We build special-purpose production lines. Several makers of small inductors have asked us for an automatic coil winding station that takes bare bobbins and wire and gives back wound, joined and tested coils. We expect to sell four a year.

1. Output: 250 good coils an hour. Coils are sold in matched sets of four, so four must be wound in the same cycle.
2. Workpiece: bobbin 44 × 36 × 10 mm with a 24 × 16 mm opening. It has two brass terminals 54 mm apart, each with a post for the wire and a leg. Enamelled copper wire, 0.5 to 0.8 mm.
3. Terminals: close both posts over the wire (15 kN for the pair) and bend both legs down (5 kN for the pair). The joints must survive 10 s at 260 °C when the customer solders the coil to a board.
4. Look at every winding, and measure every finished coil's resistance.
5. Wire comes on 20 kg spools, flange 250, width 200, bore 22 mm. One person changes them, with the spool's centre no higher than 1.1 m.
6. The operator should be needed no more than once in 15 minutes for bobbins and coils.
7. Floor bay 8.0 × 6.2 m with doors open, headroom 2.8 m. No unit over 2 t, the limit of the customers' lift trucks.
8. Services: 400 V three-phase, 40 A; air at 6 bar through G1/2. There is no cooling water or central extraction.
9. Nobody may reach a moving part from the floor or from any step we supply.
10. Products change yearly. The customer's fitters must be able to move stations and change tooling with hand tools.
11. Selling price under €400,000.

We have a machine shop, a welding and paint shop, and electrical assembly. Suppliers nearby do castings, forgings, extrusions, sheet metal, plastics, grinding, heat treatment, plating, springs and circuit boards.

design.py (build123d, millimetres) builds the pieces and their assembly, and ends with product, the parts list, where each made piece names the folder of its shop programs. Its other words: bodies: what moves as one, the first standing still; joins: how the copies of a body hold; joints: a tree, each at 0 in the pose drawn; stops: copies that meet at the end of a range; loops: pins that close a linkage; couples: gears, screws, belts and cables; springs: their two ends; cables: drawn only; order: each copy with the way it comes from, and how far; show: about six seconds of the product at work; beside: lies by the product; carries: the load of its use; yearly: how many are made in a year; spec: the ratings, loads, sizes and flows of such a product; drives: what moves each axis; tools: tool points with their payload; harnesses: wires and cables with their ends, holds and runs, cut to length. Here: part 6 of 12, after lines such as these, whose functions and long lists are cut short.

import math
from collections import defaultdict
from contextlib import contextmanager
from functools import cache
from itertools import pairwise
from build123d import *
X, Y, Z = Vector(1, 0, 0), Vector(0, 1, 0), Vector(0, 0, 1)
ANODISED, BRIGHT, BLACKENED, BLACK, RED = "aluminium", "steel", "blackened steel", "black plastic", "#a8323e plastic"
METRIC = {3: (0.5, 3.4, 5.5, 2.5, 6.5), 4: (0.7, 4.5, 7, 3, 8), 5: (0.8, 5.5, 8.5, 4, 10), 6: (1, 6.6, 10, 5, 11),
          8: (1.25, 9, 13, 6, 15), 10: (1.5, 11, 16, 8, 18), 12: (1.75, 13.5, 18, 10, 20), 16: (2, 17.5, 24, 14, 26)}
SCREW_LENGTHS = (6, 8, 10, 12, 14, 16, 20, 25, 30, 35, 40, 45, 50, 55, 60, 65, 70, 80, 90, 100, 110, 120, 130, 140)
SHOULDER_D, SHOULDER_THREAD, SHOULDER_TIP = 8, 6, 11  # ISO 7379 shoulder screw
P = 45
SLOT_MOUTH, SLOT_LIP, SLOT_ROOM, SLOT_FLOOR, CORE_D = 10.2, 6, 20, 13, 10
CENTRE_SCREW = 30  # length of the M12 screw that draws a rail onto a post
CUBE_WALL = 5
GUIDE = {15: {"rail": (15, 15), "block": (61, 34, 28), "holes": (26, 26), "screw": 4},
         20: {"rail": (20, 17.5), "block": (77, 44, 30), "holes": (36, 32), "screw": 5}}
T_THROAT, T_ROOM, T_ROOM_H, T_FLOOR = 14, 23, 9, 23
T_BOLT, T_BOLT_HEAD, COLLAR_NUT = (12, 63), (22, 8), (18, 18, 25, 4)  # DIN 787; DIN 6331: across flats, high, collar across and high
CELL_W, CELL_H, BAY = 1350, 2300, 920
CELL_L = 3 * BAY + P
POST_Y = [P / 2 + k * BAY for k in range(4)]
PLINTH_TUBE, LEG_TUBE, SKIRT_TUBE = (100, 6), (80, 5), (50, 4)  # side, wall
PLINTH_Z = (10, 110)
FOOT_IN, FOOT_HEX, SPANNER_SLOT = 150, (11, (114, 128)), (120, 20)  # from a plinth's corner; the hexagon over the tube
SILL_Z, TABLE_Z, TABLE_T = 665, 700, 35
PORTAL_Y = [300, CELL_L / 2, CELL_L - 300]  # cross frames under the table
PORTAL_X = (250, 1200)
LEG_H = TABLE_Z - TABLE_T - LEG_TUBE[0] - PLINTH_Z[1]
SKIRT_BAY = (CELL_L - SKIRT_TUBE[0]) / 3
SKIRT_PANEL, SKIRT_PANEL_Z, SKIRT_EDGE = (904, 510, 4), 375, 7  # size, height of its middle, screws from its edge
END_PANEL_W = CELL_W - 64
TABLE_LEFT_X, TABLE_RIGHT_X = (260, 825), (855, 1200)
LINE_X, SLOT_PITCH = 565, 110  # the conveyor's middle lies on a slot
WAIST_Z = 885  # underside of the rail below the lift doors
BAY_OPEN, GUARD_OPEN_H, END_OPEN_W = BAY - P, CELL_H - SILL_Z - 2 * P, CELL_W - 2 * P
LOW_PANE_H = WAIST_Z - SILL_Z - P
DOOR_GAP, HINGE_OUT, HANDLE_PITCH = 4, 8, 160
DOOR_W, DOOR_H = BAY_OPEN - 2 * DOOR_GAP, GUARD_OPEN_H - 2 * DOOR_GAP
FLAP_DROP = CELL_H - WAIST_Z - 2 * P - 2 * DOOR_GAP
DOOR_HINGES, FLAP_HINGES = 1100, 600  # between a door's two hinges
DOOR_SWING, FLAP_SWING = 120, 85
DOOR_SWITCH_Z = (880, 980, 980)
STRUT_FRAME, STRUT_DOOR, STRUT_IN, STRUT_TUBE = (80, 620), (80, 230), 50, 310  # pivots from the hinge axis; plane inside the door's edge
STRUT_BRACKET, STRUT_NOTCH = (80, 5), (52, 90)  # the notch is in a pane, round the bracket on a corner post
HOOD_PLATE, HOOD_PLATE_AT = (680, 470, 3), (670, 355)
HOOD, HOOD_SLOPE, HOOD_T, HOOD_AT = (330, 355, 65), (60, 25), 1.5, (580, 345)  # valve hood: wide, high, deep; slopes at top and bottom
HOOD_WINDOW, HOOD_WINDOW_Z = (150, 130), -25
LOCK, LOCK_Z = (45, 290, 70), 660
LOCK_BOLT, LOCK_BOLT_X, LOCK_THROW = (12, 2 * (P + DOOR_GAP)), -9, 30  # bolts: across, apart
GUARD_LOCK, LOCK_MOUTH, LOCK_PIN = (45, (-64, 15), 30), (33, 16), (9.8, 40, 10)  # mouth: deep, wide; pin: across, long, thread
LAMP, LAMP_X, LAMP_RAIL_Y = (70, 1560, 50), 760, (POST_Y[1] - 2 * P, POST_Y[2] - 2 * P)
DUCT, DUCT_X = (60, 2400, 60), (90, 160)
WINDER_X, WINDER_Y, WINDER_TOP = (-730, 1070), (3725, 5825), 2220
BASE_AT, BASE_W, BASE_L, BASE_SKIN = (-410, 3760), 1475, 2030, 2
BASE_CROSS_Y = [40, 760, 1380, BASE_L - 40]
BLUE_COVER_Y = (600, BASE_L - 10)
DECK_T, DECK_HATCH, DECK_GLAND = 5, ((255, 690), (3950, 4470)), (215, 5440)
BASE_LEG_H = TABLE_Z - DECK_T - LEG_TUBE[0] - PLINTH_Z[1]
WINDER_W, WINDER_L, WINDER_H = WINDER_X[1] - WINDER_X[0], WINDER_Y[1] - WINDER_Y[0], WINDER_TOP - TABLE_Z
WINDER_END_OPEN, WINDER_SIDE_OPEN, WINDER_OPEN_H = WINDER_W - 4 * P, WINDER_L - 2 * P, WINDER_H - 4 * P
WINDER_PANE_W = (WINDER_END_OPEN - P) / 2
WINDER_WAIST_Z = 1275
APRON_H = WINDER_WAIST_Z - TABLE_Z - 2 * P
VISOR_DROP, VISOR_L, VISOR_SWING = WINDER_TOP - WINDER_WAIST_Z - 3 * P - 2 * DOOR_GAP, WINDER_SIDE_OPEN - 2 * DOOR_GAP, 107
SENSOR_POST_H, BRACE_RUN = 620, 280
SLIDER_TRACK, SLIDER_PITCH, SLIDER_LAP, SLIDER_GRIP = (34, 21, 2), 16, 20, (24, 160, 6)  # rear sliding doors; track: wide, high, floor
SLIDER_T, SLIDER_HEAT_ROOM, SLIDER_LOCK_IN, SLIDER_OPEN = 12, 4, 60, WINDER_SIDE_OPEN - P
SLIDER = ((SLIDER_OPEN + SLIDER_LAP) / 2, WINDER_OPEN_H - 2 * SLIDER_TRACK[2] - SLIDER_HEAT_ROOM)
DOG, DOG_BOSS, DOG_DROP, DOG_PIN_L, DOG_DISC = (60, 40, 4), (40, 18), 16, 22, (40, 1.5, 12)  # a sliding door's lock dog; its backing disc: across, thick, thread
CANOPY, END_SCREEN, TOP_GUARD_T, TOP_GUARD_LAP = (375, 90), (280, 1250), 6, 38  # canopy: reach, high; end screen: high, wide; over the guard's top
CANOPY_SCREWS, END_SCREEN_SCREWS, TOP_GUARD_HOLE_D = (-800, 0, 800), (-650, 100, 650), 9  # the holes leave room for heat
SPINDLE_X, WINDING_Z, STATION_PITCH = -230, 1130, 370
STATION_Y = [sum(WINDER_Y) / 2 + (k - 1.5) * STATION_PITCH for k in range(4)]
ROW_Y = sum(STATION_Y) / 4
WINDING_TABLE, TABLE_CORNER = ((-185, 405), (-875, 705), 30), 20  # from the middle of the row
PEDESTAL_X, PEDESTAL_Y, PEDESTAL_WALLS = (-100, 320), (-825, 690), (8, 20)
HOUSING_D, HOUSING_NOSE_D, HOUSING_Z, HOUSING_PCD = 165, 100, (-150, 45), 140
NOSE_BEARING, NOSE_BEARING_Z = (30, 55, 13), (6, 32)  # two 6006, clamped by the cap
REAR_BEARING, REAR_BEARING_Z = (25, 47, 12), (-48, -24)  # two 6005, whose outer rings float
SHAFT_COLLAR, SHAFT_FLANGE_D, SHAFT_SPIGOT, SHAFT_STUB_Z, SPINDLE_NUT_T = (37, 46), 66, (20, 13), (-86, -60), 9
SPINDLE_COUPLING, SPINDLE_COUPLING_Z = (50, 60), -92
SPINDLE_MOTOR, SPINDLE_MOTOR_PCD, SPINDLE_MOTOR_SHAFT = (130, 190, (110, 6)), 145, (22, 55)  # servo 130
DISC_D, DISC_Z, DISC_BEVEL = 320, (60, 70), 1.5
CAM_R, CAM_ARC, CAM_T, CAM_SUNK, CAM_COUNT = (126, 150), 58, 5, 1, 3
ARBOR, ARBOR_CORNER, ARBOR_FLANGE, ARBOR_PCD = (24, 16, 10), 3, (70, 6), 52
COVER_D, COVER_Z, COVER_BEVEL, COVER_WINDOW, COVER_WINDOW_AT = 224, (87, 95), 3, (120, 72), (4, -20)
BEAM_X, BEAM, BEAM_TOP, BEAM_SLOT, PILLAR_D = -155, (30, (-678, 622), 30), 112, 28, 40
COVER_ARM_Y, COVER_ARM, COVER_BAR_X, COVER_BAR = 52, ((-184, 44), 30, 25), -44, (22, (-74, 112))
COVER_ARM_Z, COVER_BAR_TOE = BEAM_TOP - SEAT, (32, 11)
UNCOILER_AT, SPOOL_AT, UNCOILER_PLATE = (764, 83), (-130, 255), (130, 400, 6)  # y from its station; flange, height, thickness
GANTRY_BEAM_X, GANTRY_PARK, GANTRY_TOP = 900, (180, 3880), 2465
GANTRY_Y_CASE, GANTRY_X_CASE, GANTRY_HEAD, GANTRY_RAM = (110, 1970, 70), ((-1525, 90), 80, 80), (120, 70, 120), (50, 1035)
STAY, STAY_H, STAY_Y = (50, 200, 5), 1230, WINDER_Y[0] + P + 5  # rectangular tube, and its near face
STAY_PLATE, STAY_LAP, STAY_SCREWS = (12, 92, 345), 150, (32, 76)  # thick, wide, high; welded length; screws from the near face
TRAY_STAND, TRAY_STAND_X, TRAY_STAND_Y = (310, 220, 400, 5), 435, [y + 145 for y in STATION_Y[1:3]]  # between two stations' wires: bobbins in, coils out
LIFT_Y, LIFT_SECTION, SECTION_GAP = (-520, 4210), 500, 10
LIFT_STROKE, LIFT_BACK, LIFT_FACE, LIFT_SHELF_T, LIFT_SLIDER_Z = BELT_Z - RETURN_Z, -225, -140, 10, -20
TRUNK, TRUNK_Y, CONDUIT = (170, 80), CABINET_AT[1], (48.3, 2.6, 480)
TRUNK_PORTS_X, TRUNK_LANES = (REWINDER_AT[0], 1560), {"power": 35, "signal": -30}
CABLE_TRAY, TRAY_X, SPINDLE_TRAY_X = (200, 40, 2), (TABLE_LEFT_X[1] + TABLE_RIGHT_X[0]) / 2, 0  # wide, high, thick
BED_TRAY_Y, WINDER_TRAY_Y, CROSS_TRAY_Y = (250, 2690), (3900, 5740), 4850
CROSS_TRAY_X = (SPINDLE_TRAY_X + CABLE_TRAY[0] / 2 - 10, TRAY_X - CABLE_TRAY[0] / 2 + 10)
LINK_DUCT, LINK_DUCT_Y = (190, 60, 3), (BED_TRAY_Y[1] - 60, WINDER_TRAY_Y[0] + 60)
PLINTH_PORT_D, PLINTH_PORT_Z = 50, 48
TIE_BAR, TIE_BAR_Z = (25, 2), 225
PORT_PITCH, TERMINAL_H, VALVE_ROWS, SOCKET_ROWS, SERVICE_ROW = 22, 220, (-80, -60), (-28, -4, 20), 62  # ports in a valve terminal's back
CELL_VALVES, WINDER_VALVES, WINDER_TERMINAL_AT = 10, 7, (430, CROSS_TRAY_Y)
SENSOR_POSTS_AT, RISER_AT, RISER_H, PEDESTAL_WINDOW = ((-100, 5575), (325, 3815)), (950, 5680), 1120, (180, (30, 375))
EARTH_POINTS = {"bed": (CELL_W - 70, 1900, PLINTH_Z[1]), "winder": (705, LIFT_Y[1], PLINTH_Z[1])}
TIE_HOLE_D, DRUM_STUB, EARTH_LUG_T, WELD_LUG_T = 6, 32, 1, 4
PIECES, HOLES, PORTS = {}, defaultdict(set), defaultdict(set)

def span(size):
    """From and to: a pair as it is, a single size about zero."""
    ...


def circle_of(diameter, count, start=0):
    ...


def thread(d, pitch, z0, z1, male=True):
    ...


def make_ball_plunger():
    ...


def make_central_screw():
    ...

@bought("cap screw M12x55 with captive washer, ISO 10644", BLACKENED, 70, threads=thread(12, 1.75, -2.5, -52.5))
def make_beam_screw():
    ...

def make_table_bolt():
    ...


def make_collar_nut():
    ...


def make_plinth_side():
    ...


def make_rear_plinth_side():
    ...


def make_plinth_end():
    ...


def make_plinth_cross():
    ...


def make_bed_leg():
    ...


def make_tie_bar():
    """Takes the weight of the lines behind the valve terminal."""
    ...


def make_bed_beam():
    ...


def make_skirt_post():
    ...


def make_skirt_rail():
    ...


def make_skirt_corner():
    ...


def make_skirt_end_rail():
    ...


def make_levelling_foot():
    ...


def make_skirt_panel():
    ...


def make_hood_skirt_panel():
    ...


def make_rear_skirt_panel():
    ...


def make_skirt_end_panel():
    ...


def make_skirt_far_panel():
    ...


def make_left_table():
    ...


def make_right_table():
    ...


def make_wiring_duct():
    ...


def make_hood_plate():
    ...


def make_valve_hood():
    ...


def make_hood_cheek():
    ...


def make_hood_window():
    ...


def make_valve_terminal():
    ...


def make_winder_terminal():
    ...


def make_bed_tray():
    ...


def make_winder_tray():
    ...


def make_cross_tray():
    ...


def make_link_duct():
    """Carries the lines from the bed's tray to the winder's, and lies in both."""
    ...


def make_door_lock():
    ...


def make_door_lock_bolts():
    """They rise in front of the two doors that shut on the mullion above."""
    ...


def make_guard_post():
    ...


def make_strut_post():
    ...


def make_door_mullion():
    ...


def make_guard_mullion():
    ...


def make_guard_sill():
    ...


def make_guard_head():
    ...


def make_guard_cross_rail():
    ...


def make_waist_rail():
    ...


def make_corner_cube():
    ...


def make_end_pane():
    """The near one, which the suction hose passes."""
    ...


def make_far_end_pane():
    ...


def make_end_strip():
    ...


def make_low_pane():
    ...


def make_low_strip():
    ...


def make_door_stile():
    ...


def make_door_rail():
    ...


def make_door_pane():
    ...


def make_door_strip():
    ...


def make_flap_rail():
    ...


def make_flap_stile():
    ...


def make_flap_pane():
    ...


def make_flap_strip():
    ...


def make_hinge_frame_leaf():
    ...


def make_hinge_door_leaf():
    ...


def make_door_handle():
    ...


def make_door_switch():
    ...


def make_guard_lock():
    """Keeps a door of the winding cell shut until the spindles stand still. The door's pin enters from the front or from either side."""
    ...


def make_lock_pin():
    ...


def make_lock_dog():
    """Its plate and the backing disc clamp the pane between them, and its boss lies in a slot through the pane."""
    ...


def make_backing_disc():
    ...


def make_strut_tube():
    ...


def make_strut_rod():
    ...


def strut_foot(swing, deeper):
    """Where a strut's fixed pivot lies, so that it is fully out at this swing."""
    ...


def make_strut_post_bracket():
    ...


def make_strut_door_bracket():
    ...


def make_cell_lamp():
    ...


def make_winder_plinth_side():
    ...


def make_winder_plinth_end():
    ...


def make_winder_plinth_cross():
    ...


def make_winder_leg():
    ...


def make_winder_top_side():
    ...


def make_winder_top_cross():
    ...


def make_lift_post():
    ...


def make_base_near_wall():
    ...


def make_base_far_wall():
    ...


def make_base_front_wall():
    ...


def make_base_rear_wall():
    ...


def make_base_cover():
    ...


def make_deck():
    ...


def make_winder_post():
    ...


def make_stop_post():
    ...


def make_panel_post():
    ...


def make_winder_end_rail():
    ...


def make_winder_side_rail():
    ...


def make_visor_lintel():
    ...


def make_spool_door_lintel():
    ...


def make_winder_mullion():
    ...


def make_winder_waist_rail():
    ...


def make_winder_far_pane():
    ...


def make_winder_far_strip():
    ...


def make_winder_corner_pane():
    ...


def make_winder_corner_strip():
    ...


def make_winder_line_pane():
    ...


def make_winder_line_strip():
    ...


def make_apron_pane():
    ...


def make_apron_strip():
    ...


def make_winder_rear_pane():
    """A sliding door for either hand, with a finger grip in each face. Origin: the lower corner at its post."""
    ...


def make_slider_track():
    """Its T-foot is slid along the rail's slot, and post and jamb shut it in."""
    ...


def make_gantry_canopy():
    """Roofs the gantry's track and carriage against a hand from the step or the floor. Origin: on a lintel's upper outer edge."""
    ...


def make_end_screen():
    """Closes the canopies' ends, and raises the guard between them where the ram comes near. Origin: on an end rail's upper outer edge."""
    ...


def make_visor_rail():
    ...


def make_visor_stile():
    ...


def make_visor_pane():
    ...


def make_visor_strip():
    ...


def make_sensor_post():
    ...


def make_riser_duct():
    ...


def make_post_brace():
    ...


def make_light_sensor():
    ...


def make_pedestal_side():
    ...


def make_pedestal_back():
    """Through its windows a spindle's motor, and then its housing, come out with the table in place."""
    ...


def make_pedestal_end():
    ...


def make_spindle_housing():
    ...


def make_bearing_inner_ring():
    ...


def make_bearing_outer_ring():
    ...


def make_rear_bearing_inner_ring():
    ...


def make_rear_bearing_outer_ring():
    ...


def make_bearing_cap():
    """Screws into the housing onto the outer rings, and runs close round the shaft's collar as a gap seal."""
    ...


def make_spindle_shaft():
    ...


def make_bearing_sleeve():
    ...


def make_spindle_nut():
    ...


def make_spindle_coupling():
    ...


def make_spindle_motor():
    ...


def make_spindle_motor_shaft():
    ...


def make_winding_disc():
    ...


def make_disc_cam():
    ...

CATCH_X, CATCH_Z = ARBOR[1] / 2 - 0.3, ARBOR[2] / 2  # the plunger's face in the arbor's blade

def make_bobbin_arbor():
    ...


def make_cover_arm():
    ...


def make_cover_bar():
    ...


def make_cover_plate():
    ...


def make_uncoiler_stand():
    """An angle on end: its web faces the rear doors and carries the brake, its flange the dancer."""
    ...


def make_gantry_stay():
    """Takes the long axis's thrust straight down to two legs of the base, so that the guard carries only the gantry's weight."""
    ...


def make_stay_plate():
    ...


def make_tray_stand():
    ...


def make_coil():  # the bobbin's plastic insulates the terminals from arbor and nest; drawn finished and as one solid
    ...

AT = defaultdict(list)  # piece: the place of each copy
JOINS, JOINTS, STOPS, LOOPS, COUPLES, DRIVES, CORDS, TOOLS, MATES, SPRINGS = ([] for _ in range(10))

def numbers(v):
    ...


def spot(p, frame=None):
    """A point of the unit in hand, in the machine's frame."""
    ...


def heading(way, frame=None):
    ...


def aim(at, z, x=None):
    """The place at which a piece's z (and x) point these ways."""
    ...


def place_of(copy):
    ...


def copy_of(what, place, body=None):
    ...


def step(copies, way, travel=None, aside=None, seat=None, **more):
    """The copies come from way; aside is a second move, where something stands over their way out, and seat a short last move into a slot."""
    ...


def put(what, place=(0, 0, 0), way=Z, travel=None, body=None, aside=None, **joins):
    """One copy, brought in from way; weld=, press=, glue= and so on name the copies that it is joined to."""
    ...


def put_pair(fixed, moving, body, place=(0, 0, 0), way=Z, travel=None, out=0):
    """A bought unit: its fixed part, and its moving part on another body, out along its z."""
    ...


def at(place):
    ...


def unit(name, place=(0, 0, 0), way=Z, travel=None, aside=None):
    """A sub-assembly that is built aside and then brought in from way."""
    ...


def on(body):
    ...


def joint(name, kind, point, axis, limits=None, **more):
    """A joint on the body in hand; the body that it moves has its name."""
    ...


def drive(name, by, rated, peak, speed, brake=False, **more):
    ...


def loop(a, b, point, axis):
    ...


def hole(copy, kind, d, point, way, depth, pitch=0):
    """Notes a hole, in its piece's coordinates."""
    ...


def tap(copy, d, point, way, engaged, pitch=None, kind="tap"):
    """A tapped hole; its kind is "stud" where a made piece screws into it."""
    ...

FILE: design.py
def screws(d, through, into, points, way, grip, sunk=0, button=False, bite=None, aside=None, flange=False, tapped=None):
    """Screws that enter at the points, go along way through grip mm and take bite mm of thread.

    sunk is the counterbore's depth, tapped the thickness of a piece that is threaded right through."""
    length = next(n for n in SCREW_LENGTHS if n >= grip - sunk + (bite or 1.4 * d))
    name = f"{'Flange' if flange else 'Button' if button else 'Cap'} screw M{d}x{length}"
    PIECES[name] = {"bought": f"{'ISO7380' if button else 'ISO4762'} M{d}x{length}"}
    if flange:
        PIECES[name] = {"bought": f"button screw with washer head M{d}x{length}", "material": "steel", "finish": BLACKENED, "grams": round(d * d * (length + 8) / 160),
                        "threads": thread(d, METRIC[d][0], 0, -length)}
    points = [Vector(*p) for p in points]
    for p in points:
        for copy in [through] if isinstance(through, str) else through:
            hole(copy, "clear", METRIC[d][1], p, way, grip)
            if sunk:
                hole(copy, "sink", METRIC[d][4], p, way, sunk)
        if into:
            tap(into, d, p + way * grip, way, tapped - 1.5 * METRIC[d][0] if tapped else length + sunk - grip)
    copies = [copy_of(name, aim(p + way * sunk, -way)) for p in points]
    step(copies, -way, length + sunk + 1, aside)
    return copies


def core_screws(through, profile_copy, points, way, grip, sunk=0):
    """M6 screws through what lies on a profile's face, and on through its slot into its core, which is tapped right through."""
    return screws(6, through, profile_copy, points, way, grip + SLOT_FLOOR, sunk, bite=16, tapped=P - 2 * SLOT_FLOOR + 2)


def back_screws(profile_copy, into, points, out, bite, deep=P, **more):
    """M6 screws from the floor of a profile's far slot, through its core, into what lies on its face at the points."""
    return screws(6, profile_copy, into, [Vector(*p) - out * (deep - SLOT_FLOOR) for p in points], out, deep - SLOT_FLOOR, bite=bite, **more)


def table_bolts(foot, points, grip, aside=None):
    """Collar nuts on T-bolts, which are slid into the table's slots when the table is laid."""
    for x, y in points:
        TABLE_BOLTS.append(copy_of(make_table_bolt, (x, y, TABLE_Z + T_ROOM_H - T_FLOOR)))
        hole(foot, "clear", METRIC[T_BOLT[0]][1], (x, y, TABLE_Z + grip), -Z, grip)
        put(make_collar_nut, (x, y, TABLE_Z + grip), travel=T_BOLT[1] + T_ROOM_H - T_FLOOR - grip + 1, aside=aside)


def earth_screw(name, into):
    """A screw of its own in a plinth tube, for an earth wire's lug."""
    seat = Vector(*EARTH_POINTS[name]) + Z * EARTH_LUG_T
    EARTHS[name] = screws(5, [], into, [seat], -Z, EARTH_LUG_T, flange=True, tapped=PLINTH_TUBE[1] + 1)[0]


def pivot(into, point, way, length, tapped=15, seat=0):
    """A shoulder screw on which a link or nest turns, in a plate that is tapped right through; its shoulder stands seat deep in the plate."""
    name, floor = f"Shoulder screw {SHOULDER_D}x{length}", Vector(*point) + way * seat
    PIECES[name] = {"bought": f"shoulder screw ISO 7379 {SHOULDER_D}x{length}", "material": "steel", "finish": BRIGHT, "grams": 8 + round(0.4 * length),
                    "threads": thread(SHOULDER_THREAD, 1, -length, -length - SHOULDER_TIP)}
    if seat:
        hole(into, "sink", SHOULDER_D, point, way, seat)
    tap(into, SHOULDER_THREAD, floor, way, tapped - seat)
    return put(name, aim(floor - way * length, -way), -way, length + SHOULDER_TIP + 1)


def rail(what, start, way, length, between, slide, wide=None):
    """A profile with a central screw in each end, slid in from slide along the slots of the two that it stands between; wide: the 90 side."""
    start = Vector(*start)
    core = start + wide * (P / 2) if wide else start
    with unit(f"{what.piece.lower()} {len(AT[what.piece]) + 1}", way=slide):
        copy = put(what, aim(start, way, wide))
        for end, inward, post in zip((core, core + way * length), (way, -way), between):
            tap(copy, 12, end, inward, CENTRE_SCREW - SLOT_LIP)
            hole(post, "clear", 8, end, -inward, 2 * P)  # for the key
            put(make_central_screw, aim(end - inward * SLOT_LIP, -inward), -inward, CENTRE_SCREW)
    return copy


def linear_guide(size, parts, bed, body, place, length, along=0):
    """A rail along the place's x, standing on its z, with one block."""
    d, h, end = GUIDE[size]["screw"], GUIDE[size]["rail"][1], length // 2 - 20
    with at(place):
        pair = [copy_of(parts[0], (0, 0, 0)), copy_of(parts[1], (along, 0, 0), body)]
        step(pair, Z, 50)
        screws(d, pair[0], bed, [(x, 0, h) for x in span(2 * end)], -Z, h, d + 1.5)
    return pair[1]


def glaze(sheet, strip, place, way, travel=None):
    """A pane with its glazing strip."""
    with unit(f"{sheet.piece.lower()} {len(AT[sheet.piece]) + 1}", place, way, travel):
        copy = put(sheet)
        put(strip, travel=10)
    return copy


TABLE_BOLTS, WELD_SCREWS, BUTTON_STEPS, SWITCHES, EARTHS, CHAINS = [], [], [], {}, {}, {}


def plinth(side_pieces, end, width, length):
    """A welded ring of mitred tube, from the corner in hand."""
    t, z = PLINTH_TUBE[0] / 2, sum(PLINTH_Z) / 2
    ends = [put(end, aim((0, t, z), X, Y))]
    sides = [put(side, place, weld=ends) for side, place in zip(side_pieces, (aim((t, 0, z), Y, X), aim((width - t, length, z), -Y, -X)))]
    ends.append(put(end, aim((width, length - t, z), -X, -Y), weld=sides))
    return sides, ends


def level(tubes, length):
    """Two feet in each of these plinth tubes. Their stems stand out on top, where a spanner turns them."""
    side, wall = PLINTH_TUBE
    for tube in tubes:
        for along in (FOOT_IN, length - FOOT_IN):
            x, y, _ = spot((0, 0, along), place_of(tube))
            tap(tube, 16, (x, y, PLINTH_Z[0]), Z, wall)
            hole(tube, "clear", METRIC[12][1], (x, y, PLINTH_Z[1]), -Z, wall)
            put(make_levelling_foot, (x, y, 0), -Z, side + 30)


def lay_out_bed():
    t, s, top = PLINTH_TUBE[0], SKIRT_TUBE[0], PLINTH_Z[1]
    with unit("bed"):
        sides, ends = plinth((make_plinth_side, make_rear_plinth_side), make_plinth_end, CELL_W, CELL_L)
        crosses = [put(make_plinth_cross, aim((t, y, top - t / 2), X), weld=sides) for y in PORTAL_Y]
        put(make_bed_tray, (TRAY_X, sum(BED_TRAY_Y) / 2, top), weld=crosses)
        for v in TRUNK_LANES.values():
            hole(sides[1], "clear", PLINTH_PORT_D, (CELL_W, TRUNK_Y + v, PLINTH_PORT_Z), -X, t)
        earth_screw("bed", sides[1])
        legs = [[put(make_bed_leg, (x, y, top), weld=cross) for x in PORTAL_X] for cross, y in zip(crosses, PORTAL_Y)]
        put(make_tie_bar, aim((PORTAL_X[0], PORTAL_Y[0] + LEG_TUBE[0] / 2, TIE_BAR_Z - TIE_BAR[0] / 2), Y), -X, weld=[legs[0][0], legs[1][0]])
        beams = [put(make_bed_beam, aim((s, y, top + LEG_H + LEG_TUBE[0] / 2), X), weld=pair) for pair, y in zip(legs, PORTAL_Y)]
        posts, rails = [], []
        for side, x, bays in zip(sides, (s / 2, CELL_W - s / 2), ((0, 1, 2, 3), (0, 3))):
            posts.append([put(make_skirt_post if k in (1, 2) else make_skirt_corner, (x, s / 2 + k * SKIRT_BAY, top), weld=side) for k in bays])
            rails.append(put(make_skirt_rail, aim((x, s, SILL_Z - s / 2), Y), weld=posts[-1] + beams))
        for k, y in ((0, s / 2), (-1, CELL_L - s / 2)):
            put(make_skirt_end_rail, aim((s, y, SILL_Z - s / 2), X), weld=[posts[0][k], posts[1][k]])
        level(ends, CELL_W)
    for table, x in ((make_left_table, TABLE_LEFT_X), (make_right_table, TABLE_RIGHT_X)):
        copy = put(table, (x[0], CELL_L / 2, TABLE_Z))
        for k, u in ((0, x[0] + 18), (1, x[0] + 18), (1, x[1] - 18), (2, x[1] - 18)):
            screws(8, copy, beams[k], [(u, PORTAL_Y[k], TABLE_Z)], -Z, TABLE_T, 9, bite=8)
        MATES.append([copy, "T-slot 14"])
    for x in DUCT_X:
        duct = put(make_wiring_duct, (x, CELL_L / 2, TABLE_Z - TABLE_T))
        for k in (0, 2):
            screws(5, duct, beams[k], [(x, PORTAL_Y[k], TABLE_Z - TABLE_T + 2)], -Z, 2, button=True)
    return crosses, posts, rails


def lay_out_skirt(posts, rails):
    w, h, t = SKIRT_PANEL
    heights = [SKIRT_PANEL_Z + v for v in span(h - 100)]
    for k in range(3):
        y = CELL_L / 2 + (k - 1) * SKIRT_BAY
        panel = put(make_skirt_panel if k else make_hood_skirt_panel, aim((0, y, SKIRT_PANEL_Z), -X, Y), -X, 50)
        for post, v in list(zip(posts[0][k:], span(w - 2 * SKIRT_EDGE))):
            if post != posts[0][1]:  # there the hood plate clamps both panels
                screws(5, panel, post, [(-t, y + v, z) for z in heights], X, t, button=True, bite=6)
    with at((-t, 0, 0)):
        plate = put(make_hood_plate, (0, *HOOD_PLATE_AT), -X)
        screws(5, plate, posts[0][1], [(-HOOD_PLATE[2], SKIRT_TUBE[0] / 2 + SKIRT_BAY, z) for z in (160, 550)], X, HOOD_PLATE[2] + t, button=True, bite=6)
        with at((-HOOD_PLATE[2], *HOOD_AT)):
            valves = put(make_valve_terminal, (0, 0, HOOD_WINDOW_Z), -X)
            screws(4, valves, plate, [(-15, v, HOOD_WINDOW_Z) for v in span(CELL_VALVES * PORT_PITCH + 40)], X, 15, 1.5, bite=2.5)
            with unit("valve hood", way=-X):
                hood = put(make_valve_hood)
                for v in span(HOOD[0] - HOOD_T):
                    put(make_hood_cheek, (0, v, 0), X, weld=hood)
                put(make_hood_window, (-HOOD[2], 0, HOOD_WINDOW_Z), X, glue=hood)
            for z in span(HOOD[1] + 30):
                screws(4, hood, plate, [(-HOOD_T, 0, z)], X, HOOD_T, button=True, bite=3)
                hole("Hood skirt panel-1", "clear", 8, (0, 0, z), X, 10)
    panel = put(make_rear_skirt_panel, aim((CELL_W, CELL_L / 2, SKIRT_PANEL_Z), X, Y), X, 50)
    for post, v in zip(posts[1], span(w + 2 * SKIRT_BAY - 2 * SKIRT_EDGE)):
        screws(5, panel, post, [(CELL_W + t, CELL_L / 2 + v, z) for z in heights], -X, t, button=True, bite=6)
    bolts = joint("door lock", "slide", (LOCK_BOLT_X, POST_Y[1], LOCK_Z), Z, (0, LOCK_THROW))
    lock = put_pair(make_door_lock, make_door_lock_bolts, bolts, (0, POST_Y[1], LOCK_Z + 8), -X, 50)
    drive(bolts, lock, 10, 10, 150, True)
    screws(6, lock[0], rails[0], [(-12, POST_Y[1] + v, SILL_Z - 20) for v in span(LOCK[1] - 30)], X, 12)


def lay_out_end_panels(posts):
    _, h, t = SKIRT_PANEL
    for k, y, out, sheet in ((0, 0, -Y, make_skirt_end_panel), (-1, CELL_L, Y, make_skirt_far_panel)):
        panel = put(sheet, (CELL_W / 2, y + out.Y * t / 2, SKIRT_PANEL_Z), out, 50)
        for side, u in enumerate(span(END_PANEL_W - 2 * SKIRT_EDGE)):
            screws(5, panel, posts[side][k], [(CELL_W / 2 + u, y + out.Y * t, SKIRT_PANEL_Z + v) for v in span(h - 140)], -out, t, button=True, bite=6)


def cube_screw(rail_copy, centre, way):
    tap(rail_copy, 12, Vector(*centre) + way * (P / 2), way, CENTRE_SCREW - CUBE_WALL)
    put(make_central_screw, aim(Vector(*centre) + way * (P / 2 - CUBE_WALL), -way), -way, P + CENTRE_SCREW)


def corner_cube(centre, across, along, up, rail_copy):
    put(make_corner_cube, aim(centre, up, across if across.cross(along).dot(up) > 0 else along), -along, 60)
    cube_screw(rail_copy, centre, along)


def guard_wall(name, x, inward, waist, head_piece, post_pieces):
    low, high, foot = SILL_Z + P / 2, CELL_H - P / 2, SILL_Z + P
    tips = ((POST_Y[0], Y), (POST_Y[3], -Y))
    with unit(name, way=-inward, travel=100):
        sill = put(make_guard_sill, aim((x, P, low), Y))
        head = copy_of(head_piece, aim((x, P, high), Y))
        posts = [rail(post_pieces[k], (x, POST_Y[k], foot), Z, GUARD_OPEN_H, (sill, head), Y) for k in (1, 2)]
        for k, (y, along) in zip((0, 3), tips):
            corner_cube((x, y, low), inward, along, Z, sill)
            posts.insert(k, put(post_pieces[k], (x, y, foot)))
            cube_screw(posts[k], (x, y, low), Z)
        for k in range(3 * waist):
            glaze(make_low_pane, make_low_strip, aim((x, POST_Y[k] + BAY / 2, foot + LOW_PANE_H / 2), inward, Y), Z)
            rail(make_waist_rail, (x, POST_Y[k] + P / 2, WAIST_Z + P / 2), Y, BAY_OPEN, posts[k:], Z)
        step([head], Y)
        for post, (y, along) in zip((posts[0], posts[3]), tips):
            corner_cube((x, y, high), inward, along, -Z, head)
            cube_screw(post, (x, y, high), -Z)
    return sill, head, posts


def lay_out_guard(skirt_rails):
    def fix_down(sill, skirt, x):  # up through the skirt rail into the sill's core
        points = [(x, y, SILL_Z - SKIRT_TUBE[0]) for y in (POST_Y[0] + BAY / 2, POST_Y[3] - BAY / 2)]
        core_screws(skirt, sill, points, Z, SKIRT_TUBE[0])

    left, right = P / 2, CELL_W - P / 2
    sill, left_head, left_posts = guard_wall("left guard wall", left, X, False, make_guard_head, (make_guard_post, make_door_mullion, make_door_mullion, make_guard_post))
    fix_down(sill, skirt_rails[0], left)
    ends = [(y, z) for y in (POST_Y[0], POST_Y[3]) for z in (SILL_Z + P / 2, CELL_H - P / 2)]
    crosses = []
    for y, z in ends:
        crosses.append(put(make_guard_cross_rail, aim((P, y, z), X), X, 50))
        cube_screw(crosses[-1], (left, y, z), X)
    MATES.append([crosses[1], "slot B10", (CELL_W / 2, POST_Y[0], CELL_H), numbers(Z)])
    for y, sheet in ((POST_Y[0], make_end_pane), (POST_Y[3], make_far_end_pane)):
        glaze(sheet, make_end_strip, aim((CELL_W / 2, y, (SILL_Z + CELL_H) / 2), -Y, X), X)
    sill, right_head, right_posts = guard_wall("right guard wall", right, -X, True, make_guard_head, (make_strut_post, make_guard_mullion, make_guard_mullion, make_strut_post))
    fix_down(sill, skirt_rails[1], right)
    for cross, (y, z) in zip(crosses, ends):
        cube_screw(cross, (right, y, z), -X)
    return (left_head, right_head), (left_posts, right_posts)


def lay_out_roof(heads):
    z = CELL_H - P / 2
    with unit("roof"):
        lamp, crosses = copy_of(make_cell_lamp, (LAMP_X, sum(LAMP_RAIL_Y) / 2 - 140, CELL_H - P)), []
        for y in LAMP_RAIL_Y:
            crosses.append(put(make_guard_cross_rail, aim((P, y, z), X)))
        step([lamp], -Z)
        for cross, y in zip(crosses, LAMP_RAIL_Y):
            back_screws(cross, lamp, [(LAMP_X, y, CELL_H - P)], -Z, 8)
    for cross, y in zip(crosses, LAMP_RAIL_Y):
        for head, x, way in zip(heads, (0, CELL_W), (X, -X)):
            screws(12, head, cross, [(x, y, z)], way, P, SLOT_FLOOR, bite=22)


def gas_strut(name, door, cross, post, side, height, opened, swing, deeper):
    """In the door's frame: z is the hinge axis, x points inward, y across the shut door. Fully out, it ends the door's swing."""
    z, inner, (wide, t) = side * (height / 2 - STRUT_IN), HINGE_OUT + P, STRUT_BRACKET
    lever = STRUT_DOOR[1] - deeper  # behind a deeper post the same stroke takes a shorter lever
    tip, foot = Vector(STRUT_DOOR[0], lever, z).rotate(Axis.Z, opened), Vector(*strut_foot(swing, deeper), z)
    way = (tip - foot).normalized()
    on_post, on_door = (inner + deeper, foot.Y, side * (height / 2 + DOOR_GAP + P / 2)), (inner, lever, side * (height / 2 - P / 2))
    tube = joint(f"{name} tube", "hinge", foot, Z)
    with on(tube):
        rod = joint(f"{name} rod", "slide", tip, way)
    loop(rod, door, tip, Z)
    parts = [copy_of(make_strut_post_bracket, aim(on_post, Z * -side, X)), copy_of(make_strut_tube, aim(foot, way, Z), tube),
             copy_of(make_strut_rod, aim(tip, way, Z), rod), copy_of(make_strut_door_bracket, Rot(0, 0, opened) * aim(on_door, Z * -side, X), door)]
    step(parts, Z * -side, 200, Y * 200 if opened else None, Vector(SLOT_LIP + 1, 3 * (opened > 90), 0))
    back_screws(post, parts[0], [Vector(on_post) - Vector(SLOT_LIP, wide / 4 * side)], X, 9, P + deeper - SLOT_LIP, tapped=t + SLOT_LIP)
    with at(Rot(0, 0, opened)), on(door):
        core_screws(parts[3], cross, [Vector(on_door) + X * t], -X, t)


def lock_pin(leaf, point, out):
    tap(leaf, 6, point, -out, LOCK_PIN[2] + 1)
    put(make_lock_pin, aim(point, out), out, 30)


def guard_door(name, place, parts, jambs, width, height, hinges, switch_z, swing, opened=0, struts=(), deeper=0, locked=False):
    """A glazed door with hinges, handle and switch. In its frame z is the hinge axis, x points inward and y across the shut door.
    jambs are the two profiles that carry its hinges and its switch, struts the two posts that carry its gas struts."""
    stile, cross, sheet, strip = parts
    mid, near, far = HINGE_OUT + P / 2, (DOOR_GAP + P) / 2, DOOR_GAP / 2 + width - P / 2
    pose = Rot(0, 0, opened)
    with at(place):
        switch = put(make_guard_lock if locked else make_door_switch, (HINGE_OUT + P, far + P + DOOR_GAP, switch_z), X, 100 if locked else 30)
        back_screws(jambs[1], switch, [(HINGE_OUT + P, far + P + DOOR_GAP, switch_z)], X, 8)
        SWITCHES[name] = switch
        door = joint(name, "hinge", (0, 0, 0), Z, (-opened, swing - opened))
        entry = JOINTS[-1]
        with unit(name, pose, -X, 80), on(door):
            stiles = [put(stile, Pos(mid, near, -height / 2) * Rot(0, 0, 180)), copy_of(stile, (mid, far, -height / 2))]
            lower = rail(cross, (mid, near + P / 2, (P - height) / 2), Y, width - 2 * P, stiles, -Z)
            step(stiles[1:], Z)
            glaze(sheet, strip, aim((mid, (near + far) / 2, 0), -X, Y), Z)
            upper = rail(cross, (mid, near + P / 2, (height - P) / 2), Y, width - 2 * P, stiles, Z)
            handle = put(make_door_handle, (HINGE_OUT, far, 0), -X)
            screws(6, stiles[1], handle, [(HINGE_OUT + P - SLOT_FLOOR, far, z) for z in span(HANDLE_PITCH)], -X, P - SLOT_FLOOR, bite=8)
            if locked:
                lock_pin(stiles[1], (HINGE_OUT + P - SLOT_FLOOR, far, switch_z), X)
            leaves = []
            for z in span(hinges):
                leaves.append([copy_of(make_hinge_frame_leaf, Pos(0, 0, z) * pose.inverse(), "frame"), copy_of(make_hinge_door_leaf, (0, 0, z))])
                step(leaves[-1], -X, 60)
                core_screws(leaves[-1][1], stiles[0], [(0, near, z)], X, HINGE_OUT, 4)
        for (leaf, _), z in zip(leaves, span(hinges)):
            core_screws(leaf, jambs[0], [(0, -near, z)], X, HINGE_OUT, 4)
        STOPS.append({"joint": door, "at": -opened, "between": [stiles[1], switch]})
        if struts:
            entry["holds_by"] = "load"  # the gas in the two struts lifts the door, and their full stroke ends its swing
            for k, member, side in ((1, upper, 1), (2, lower, -1)):
                gas_strut(f"{name} strut {k}", door, member, struts[k - 1], side, height, opened, swing, deeper)


def lay_out_doors(posts, flap_head):
    side_door = (make_door_stile, make_door_rail, make_door_pane, make_door_strip)
    flap = (make_flap_rail, make_flap_stile, make_flap_pane, make_flap_strip)
    (left, right), edge, z = posts, (P + DOOR_GAP) / 2, (SILL_Z + CELL_H) / 2
    for k, (hung, shuts, up) in enumerate(((0, 1, 1), (2, 1, -1), (3, 2, -1))):
        place = aim((-HINGE_OUT, POST_Y[hung] + up * edge, z), Z * up, X)
        guard_door(f"door {k + 1}", place, side_door, (left[hung], left[shuts]), DOOR_W, DOOR_H, DOOR_HINGES, up * (DOOR_SWITCH_Z[k] - z), DOOR_SWING)
    for k, opened in enumerate((0, 0, FLAP_SWING)):
        place = aim((CELL_W + HINGE_OUT, POST_Y[k] + BAY / 2, CELL_H - P - DOOR_GAP / 2), -Y, -X)
        guard_door(f"flap {k + 1}", place, flap, (flap_head, f"Waist rail-{k + 1}"), FLAP_DROP, DOOR_W, FLAP_HINGES, DOOR_W / 3, FLAP_SWING, opened, right[k:k + 2])


def lay_out_winder_base():
    t, leg, top, under = PLINTH_TUBE[0], LEG_TUBE[0], PLINTH_Z[1], TABLE_Z - DECK_T
    with unit("winder base", way=Y):
        with at((*BASE_AT, 0)):
            sides, ends = plinth((make_winder_plinth_side,) * 2, make_winder_plinth_end, BASE_W, BASE_L)
            cross = put(make_winder_plinth_cross, aim((t, LIFT_Y[1] - BASE_AT[1], top - t / 2), X), weld=sides)
        trays = [put(make_winder_tray, (x, sum(WINDER_TRAY_Y) / 2, top), weld=[cross, ends[1]]) for x in (TRAY_X, SPINDLE_TRAY_X)]
        put(make_cross_tray, Pos(sum(CROSS_TRAY_X) / 2, CROSS_TRAY_Y, top + CABLE_TRAY[1]) * Rot(0, 0, 90), weld=trays)
        earth_screw("winder", cross)
        with at((*BASE_AT, 0)):
            legs, tops = [], []
            for side, x, places in zip(sides, (leg / 2, BASE_W - leg / 2), ((leg / 2, BLUE_COVER_Y[0], BASE_L - leg / 2), (leg / 2, STAY_Y + STAY[1] - BASE_AT[1] + leg / 2, BASE_L - leg / 2))):
                legs.append([put(make_winder_leg, (x, y, top), weld=side) for y in places])
                tops.append(put(make_winder_top_side, aim((x, 0, under - leg / 2), Y), weld=legs[-1]))
            for y in BASE_CROSS_Y:
                put(make_winder_top_cross, aim((leg, y, under - leg / 2), X), weld=tops)
            put(make_base_near_wall, (0, 0, top), -Y, weld=[row[0] for row in legs])
            put(make_base_far_wall, (0, BASE_L, top), Y, weld=[row[-1] for row in legs])
            put(make_base_front_wall, (0, 0, top), -X, weld=legs[0][:2])
            put(make_base_rear_wall, (BASE_W, 0, top), X, weld=legs[1])
        post = put(make_lift_post, (LINE_X + LIFT_BACK - leg / 2, LIFT_Y[1], top), weld=cross)
        deck = put(make_deck, (WINDER_X[0], WINDER_Y[0], TABLE_Z), travel=400, weld=tops)
        with at((SPINDLE_X, ROW_Y, TABLE_Z)):
            side, end = PEDESTAL_WALLS
            walls = [put(wall, (x, 0, 0), weld=deck) for wall, x in ((make_pedestal_side, PEDESTAL_X[0] + side / 2), (make_pedestal_back, PEDESTAL_X[1] - side / 2))]
            gables = [put(make_pedestal_end, (sum(PEDESTAL_X) / 2, y, 0), weld=walls + [deck]) for y in (PEDESTAL_Y[0] + end / 2, PEDESTAL_Y[1] - end / 2)]
        stands = [put(make_uncoiler_stand, (UNCOILER_AT[0], y + UNCOILER_AT[1], TABLE_Z), weld=deck) for y in STATION_Y]
        face = GANTRY_BEAM_X + GANTRY_Y_CASE[0] / 2
        stay = put(make_gantry_stay, (face + STAY_PLATE[0] + STAY[0] / 2, STAY_Y + STAY[1] / 2, TABLE_Z), weld=deck)
        put(make_stay_plate, (face, STAY_Y, TABLE_Z + STAY_H - STAY_LAP), -X, weld=stay)
        put(make_riser_duct, (*RISER_AT, TABLE_Z), weld=deck)
        shelves = [put(make_tray_stand, (TRAY_STAND_X, y, TABLE_Z + TRAY_STAND[2]), weld=deck) for y in TRAY_STAND_Y]
        stakes = []
        for place in (Pos(*SENSOR_POSTS_AT[0], TABLE_Z), Pos(*SENSOR_POSTS_AT[1], TABLE_Z) * Rot(0, 0, 180)):
            stakes.append(put(make_sensor_post, place, weld=deck))
            put(make_post_brace, place * Pos(SKIRT_TUBE[0] / 2, 0, 0), weld=[deck, stakes[-1]])
        level(sides, BASE_L)
    put(make_link_duct, aim((TRAY_X, LINK_DUCT_Y[0], top + CABLE_TRAY[2] + LINK_DUCT[1] / 2), Y), -Y, LINK_DUCT_Y[1] + 10, rests=["Bed tray-1", trays[0]])
    with at(aim((*WINDER_TERMINAL_AT, TABLE_Z), X, -Z)):
        terminal = put(make_winder_terminal, way=-X)
        for v, aside in zip(span(WINDER_VALVES * PORT_PITCH + 40), (Y * -160, None)):
            screws(5, terminal, deck, [(-15, v, 0)], X, 15, bite=DECK_T, aside=aside)
    with at(place_of(stakes[0]) * Pos(-SKIRT_TUBE[0] / 2, 0, SENSOR_POST_H - 35)):
        screws(4, put(make_light_sensor, way=-X), stakes[0], [(-22, 0, 0)], X, 22, 12)
    with at((*BASE_AT, top)):
        cover = put(make_base_cover, (0, BLUE_COVER_Y[0], 0), -X)
        for tube, y in zip(legs[0][1:], (BLUE_COVER_Y[0] + 20, BLUE_COVER_Y[1] - 20)):
            screws(5, cover, tube, [(-BASE_SKIN, y, z) for z in (60, BASE_LEG_H - 30)], X, BASE_SKIN, button=True)
    return deck, gables, stands, shelves, post, ends[0]


def lay_out_winder_guard(deck):
    (x0, x1), mid = WINDER_X, sum(WINDER_X) / 2
    rows, low, high, centre = (WINDER_Y[0] + P / 2, WINDER_Y[1] - P / 2), TABLE_Z + P, WINDER_TOP - P, TABLE_Z + WINDER_H / 2
    posts, heads = [], []
    for y, front_post in zip(rows, (make_stop_post, make_panel_post)):
        posts.append([put(front_post, (x0 + P, y, TABLE_Z)), put(make_winder_post, (x1 - P, y, TABLE_Z))])
        for post, x in zip(posts[-1], (x0 + P / 2, x1 - 3 * P / 2)):
            hole(deck, "clear", METRIC[12][1], (x, y, TABLE_Z), -Z, DECK_T)
            tap(post, 12, (x, y, TABLE_Z), Z, CENTRE_SCREW - DECK_T)
            put(make_central_screw, aim((x, y, TABLE_Z - DECK_T), -Z), -Z, CENTRE_SCREW + 1)
        with unit(f"winder end wall {len(posts)}"):
            ends = [rail(make_winder_end_rail, (x0 + 2 * P, y, low), X, WINDER_END_OPEN, posts[-1], Z, Z)]
            if heads:
                glaze(make_winder_far_pane, make_winder_far_strip, aim((mid, y, centre), -Y, X), Z)
            ends.append(rail(make_winder_end_rail, (x0 + 2 * P, y, high), X, WINDER_END_OPEN, posts[-1], Z, -Z))
            if not heads:
                rail(make_winder_mullion, (mid, y, low + P), Z, WINDER_OPEN_H, ends, X)
                for sheet, strip, way in ((make_winder_corner_pane, make_winder_corner_strip, -X), (make_winder_line_pane, make_winder_line_strip, X)):
                    glaze(sheet, strip, aim((mid + way.X * (P + WINDER_PANE_W) / 2, y, centre), -Y, X), way)
        heads.append(ends[1])
    (front, rear), x, start = zip(*posts), x0 + P / 2, WINDER_Y[0] + P
    rail(make_winder_side_rail, (x, start, low), Y, WINDER_SIDE_OPEN, front, Z, Z)
    glaze(make_apron_pane, make_apron_strip, aim((x, ROW_Y, WINDER_WAIST_Z - APRON_H / 2), X, Y), Z)
    rail(make_winder_waist_rail, (x, start, WINDER_WAIST_Z + P / 2), Y, WINDER_SIDE_OPEN, front, Z)
    rail(make_visor_lintel, (x, start, high), Y, WINDER_SIDE_OPEN, front, Z, Z)
    return heads, rear


def lay_out_spool_doors(posts):
    """The rear wall is two sliding doors, and either one runs right behind the other to uncover two spools and a tray. A jamb at the far post
    brings their lap between the second spool and the third. The outer door locks on the outside, so that nothing crosses the inner door's way."""
    x, near, sill, lintel = WINDER_X[1] - P / 2, WINDER_Y[0] + P, TABLE_Z + 2 * P, WINDER_TOP - 2 * P
    middle, far, run = near + SLIDER_OPEN / 2, near + SLIDER_OPEN, SLIDER_OPEN - SLIDER[0]
    with unit("rear wall", travel=WINDER_H):
        members = [rail(what, (x, near, z), Y, WINDER_SIDE_OPEN, posts, Z, Z) for what, z in ((make_winder_side_rail, sill - P), (make_spool_door_lintel, lintel + P))]
        jamb = rail(make_winder_mullion, (x, far + P / 2, sill), Z, WINDER_OPEN_H, members, Y)
        for z, up in ((sill, Z), (lintel, -Z)):
            put(make_slider_track, aim((x, middle, z), up), -Y, WINDER_L)
        for k, (y, way, out, ends) in enumerate(((near, Y, -X, (posts[0], jamb)), (far, -Y, X, (jamb, posts[0]))), 1):
            corner, lock_y = Vector(x, y, sill + SLIDER_TRACK[2]) + out * (SLIDER_PITCH / 2), y + way.Y * SLIDER_LOCK_IN
            door, dog = joint(f"spool door {k}", "slide", corner, way, (0, run)), Vector(corner.X, lock_y, lintel - P / 2 - DOOR_GAP - DOG_DROP)
            SWITCHES[door] = lock = put(make_guard_lock, aim((x + out.X * P / 2, lock_y, lintel + P / 2), way, out), out, 40)
            back_screws(members[1], lock, [(x + out.X * P / 2, lock_y, lintel + P / 2)], out, 8)
            with unit(door, way=-Y, travel=WINDER_L), on(door):
                leaf = put(make_winder_rear_pane, aim(corner, -out, way))
                put(make_lock_dog, aim(dog + out * (SLIDER_T / 2), out, -way), out, 30)
                put(make_backing_disc, aim(dog - out * (SLIDER_T / 2), -out), -out, 30)
            STOPS.extend({"joint": door, "at": end, "between": [leaf, stop]} for end, stop in zip((0, run), ends))

def lay_out_top_guards(heads):
    def fix(sheet, head, middle, out, places):
        points = [middle + out * TOP_GUARD_T + Z.cross(out) * u - Z * (P / 2) for u in places]
        for point in points:
            hole(sheet, "clear", TOP_GUARD_HOLE_D, point, -out, TOP_GUARD_T)
        screws(6, [], head, points, -out, TOP_GUARD_T + SLOT_FLOOR, bite=P - 2 * SLOT_FLOOR, flange=True, tapped=P - 2 * SLOT_FLOOR + 2)

    for x, out, lintel in zip(WINDER_X, (-X, X), ("Visor lintel-1", "Spool door lintel-1")):
        edge = Vector(x, ROW_Y, WINDER_TOP)
        fix(put(make_gantry_canopy, aim(edge, Z, -out)), lintel, edge, out, CANOPY_SCREWS)
    for y, out, head in zip(WINDER_Y, (-Y, Y), heads):
        edge = Vector(sum(WINDER_X) / 2, y, WINDER_TOP)
        fix(put(make_end_screen, aim(edge, out, Z.cross(out)), out), head, edge, out, END_SCREEN_SCREWS)


def lay_out_visor():
    parts = (make_visor_rail, make_visor_stile, make_visor_pane, make_visor_strip)
    axis = (WINDER_X[0] - HINGE_OUT, ROW_Y, WINDER_TOP - 2 * P - DOOR_GAP / 2)
    guard_door("visor", aim(axis, Y, X), parts, ("Visor lintel-1", "Winder waist rail-1"), VISOR_DROP, VISOR_L, VISOR_L - 500, VISOR_L / 3,
               VISOR_SWING, VISOR_SWING, ("Panel post-1", "Stop post-1"), P, True)


def lay_out_spindle(n, table):
    spindle = joint(f"spindle {n}", "hinge", (0, 0, 0), Z)
    with unit(spindle, way=-Z):
        housing = put(make_spindle_housing)
        nose = put_pair(make_bearing_outer_ring, make_bearing_inner_ring, spindle, (0, 0, NOSE_BEARING_Z[0]))
        put(make_bearing_cap, (0, 0, NOSE_BEARING_Z[1]))
        with on(spindle):
            shaft = put(make_spindle_shaft, travel=150, press=nose[1])
            put(make_bearing_sleeve, (0, 0, REAR_BEARING_Z[1]), -Z, 180)
        rear = put_pair(make_rear_bearing_outer_ring, make_rear_bearing_inner_ring, spindle, (0, 0, REAR_BEARING_Z[0]), -Z, 150)
        with on(spindle):
            put(make_spindle_nut, (0, 0, REAR_BEARING_Z[0] - SPINDLE_NUT_T), -Z, 120)
            coupling = put(make_spindle_coupling, (0, 0, SPINDLE_COUPLING_Z), -Z, clamp=shaft)
        motor = put_pair(make_spindle_motor, make_spindle_motor_shaft, spindle, (0, 0, HOUSING_Z[0]), -Z)
        JOINS.extend([[shaft, rear[1], "press"], [coupling, motor[1], "clamp"]])
        screws(8, motor[0], housing, [(*p, HOUSING_Z[0] - 12) for p in circle_of(SPINDLE_MOTOR_PCD, 4, 45)], Z, 12)
    screws(8, table, housing, [(*p, 0) for p in circle_of(HOUSING_PCD, 3, 60)], -Z, WINDING_TABLE[2], 9)
    drive(spindle, motor, 6.4, 19, 18000)
    MATES.append([housing, "servo 130 input", spot((0, 0, HOUSING_Z[0])), heading(-Z)])
    with on(spindle):
        disc, floor = put(make_winding_disc, (0, 0, DISC_Z[0])), DISC_Z[1] + ARBOR_FLANGE[1]
        with unit(f"arbor {n}"):
            arbor = put(make_bobbin_arbor, (0, 0, DISC_Z[1]))
            ball = put(make_ball_plunger, aim((CATCH_X, 0, floor + CATCH_Z), X), X, 40, press=arbor)
        screws(6, [arbor, disc], shaft, [(*p, floor) for p in circle_of(ARBOR_PCD, 2)], -Z, floor - DISC_Z[0], 3.5, True, tapped=DISC_Z[0] - SHAFT_COLLAR[1])
        put(make_coil, (0, 0, floor), snap=ball)
        for k in range(CAM_COUNT):
            with at(Rot(0, 0, 360 * k / CAM_COUNT) * Pos(0, 0, DISC_Z[1] - CAM_SUNK)):
                screws(6, put(make_disc_cam), disc, [(sum(CAM_R) / 2, 0, CAM_T)], -Z, CAM_T, button=True)


def lay_out_cover(n, beam):
    top, (toe, toe_h) = COVER_ARM_Z + COVER_ARM[2], COVER_BAR_TOE
    with unit(f"cover {n}"):
        plate = put(make_cover_plate, (0, 0, COVER_Z[0]))
        bar = put(make_cover_bar, (COVER_BAR_X, 0, COVER_Z[1]))
        arm = put(make_cover_arm, (0, COVER_ARM_Y, COVER_ARM_Z))
        screws(5, bar, plate, [(COVER_BAR_X, COVER_BAR[1][0] + toe / 2, COVER_Z[1] + toe_h)], -Z, toe_h, 4, True)
        screws(5, [arm, bar], plate, [(COVER_BAR_X, COVER_ARM_Y + v, top) for v in span(13)], -Z, top - COVER_Z[1], 7)
        # spare holes for the tooling of other coils
        tap(arm, 6, (COVER_ARM[0][1] - 12, COVER_ARM_Y, top), -Z, 12)
        tap(bar, 5, (COVER_BAR_X, COVER_ARM_Y - 40, COVER_ARM_Z), -Z, 8)
        for y in (COVER_BAR[1][1] - 8, COVER_BAR[1][1] - 26):
            tap(bar, 5, (COVER_BAR_X - COVER_BAR[0] / 2, y, (COVER_Z[1] + COVER_ARM_Z) / 2), X, 8)
    screws(8, arm, beam, [(BEAM_X, COVER_ARM_Y, top)], -Z, COVER_ARM[2], 12)
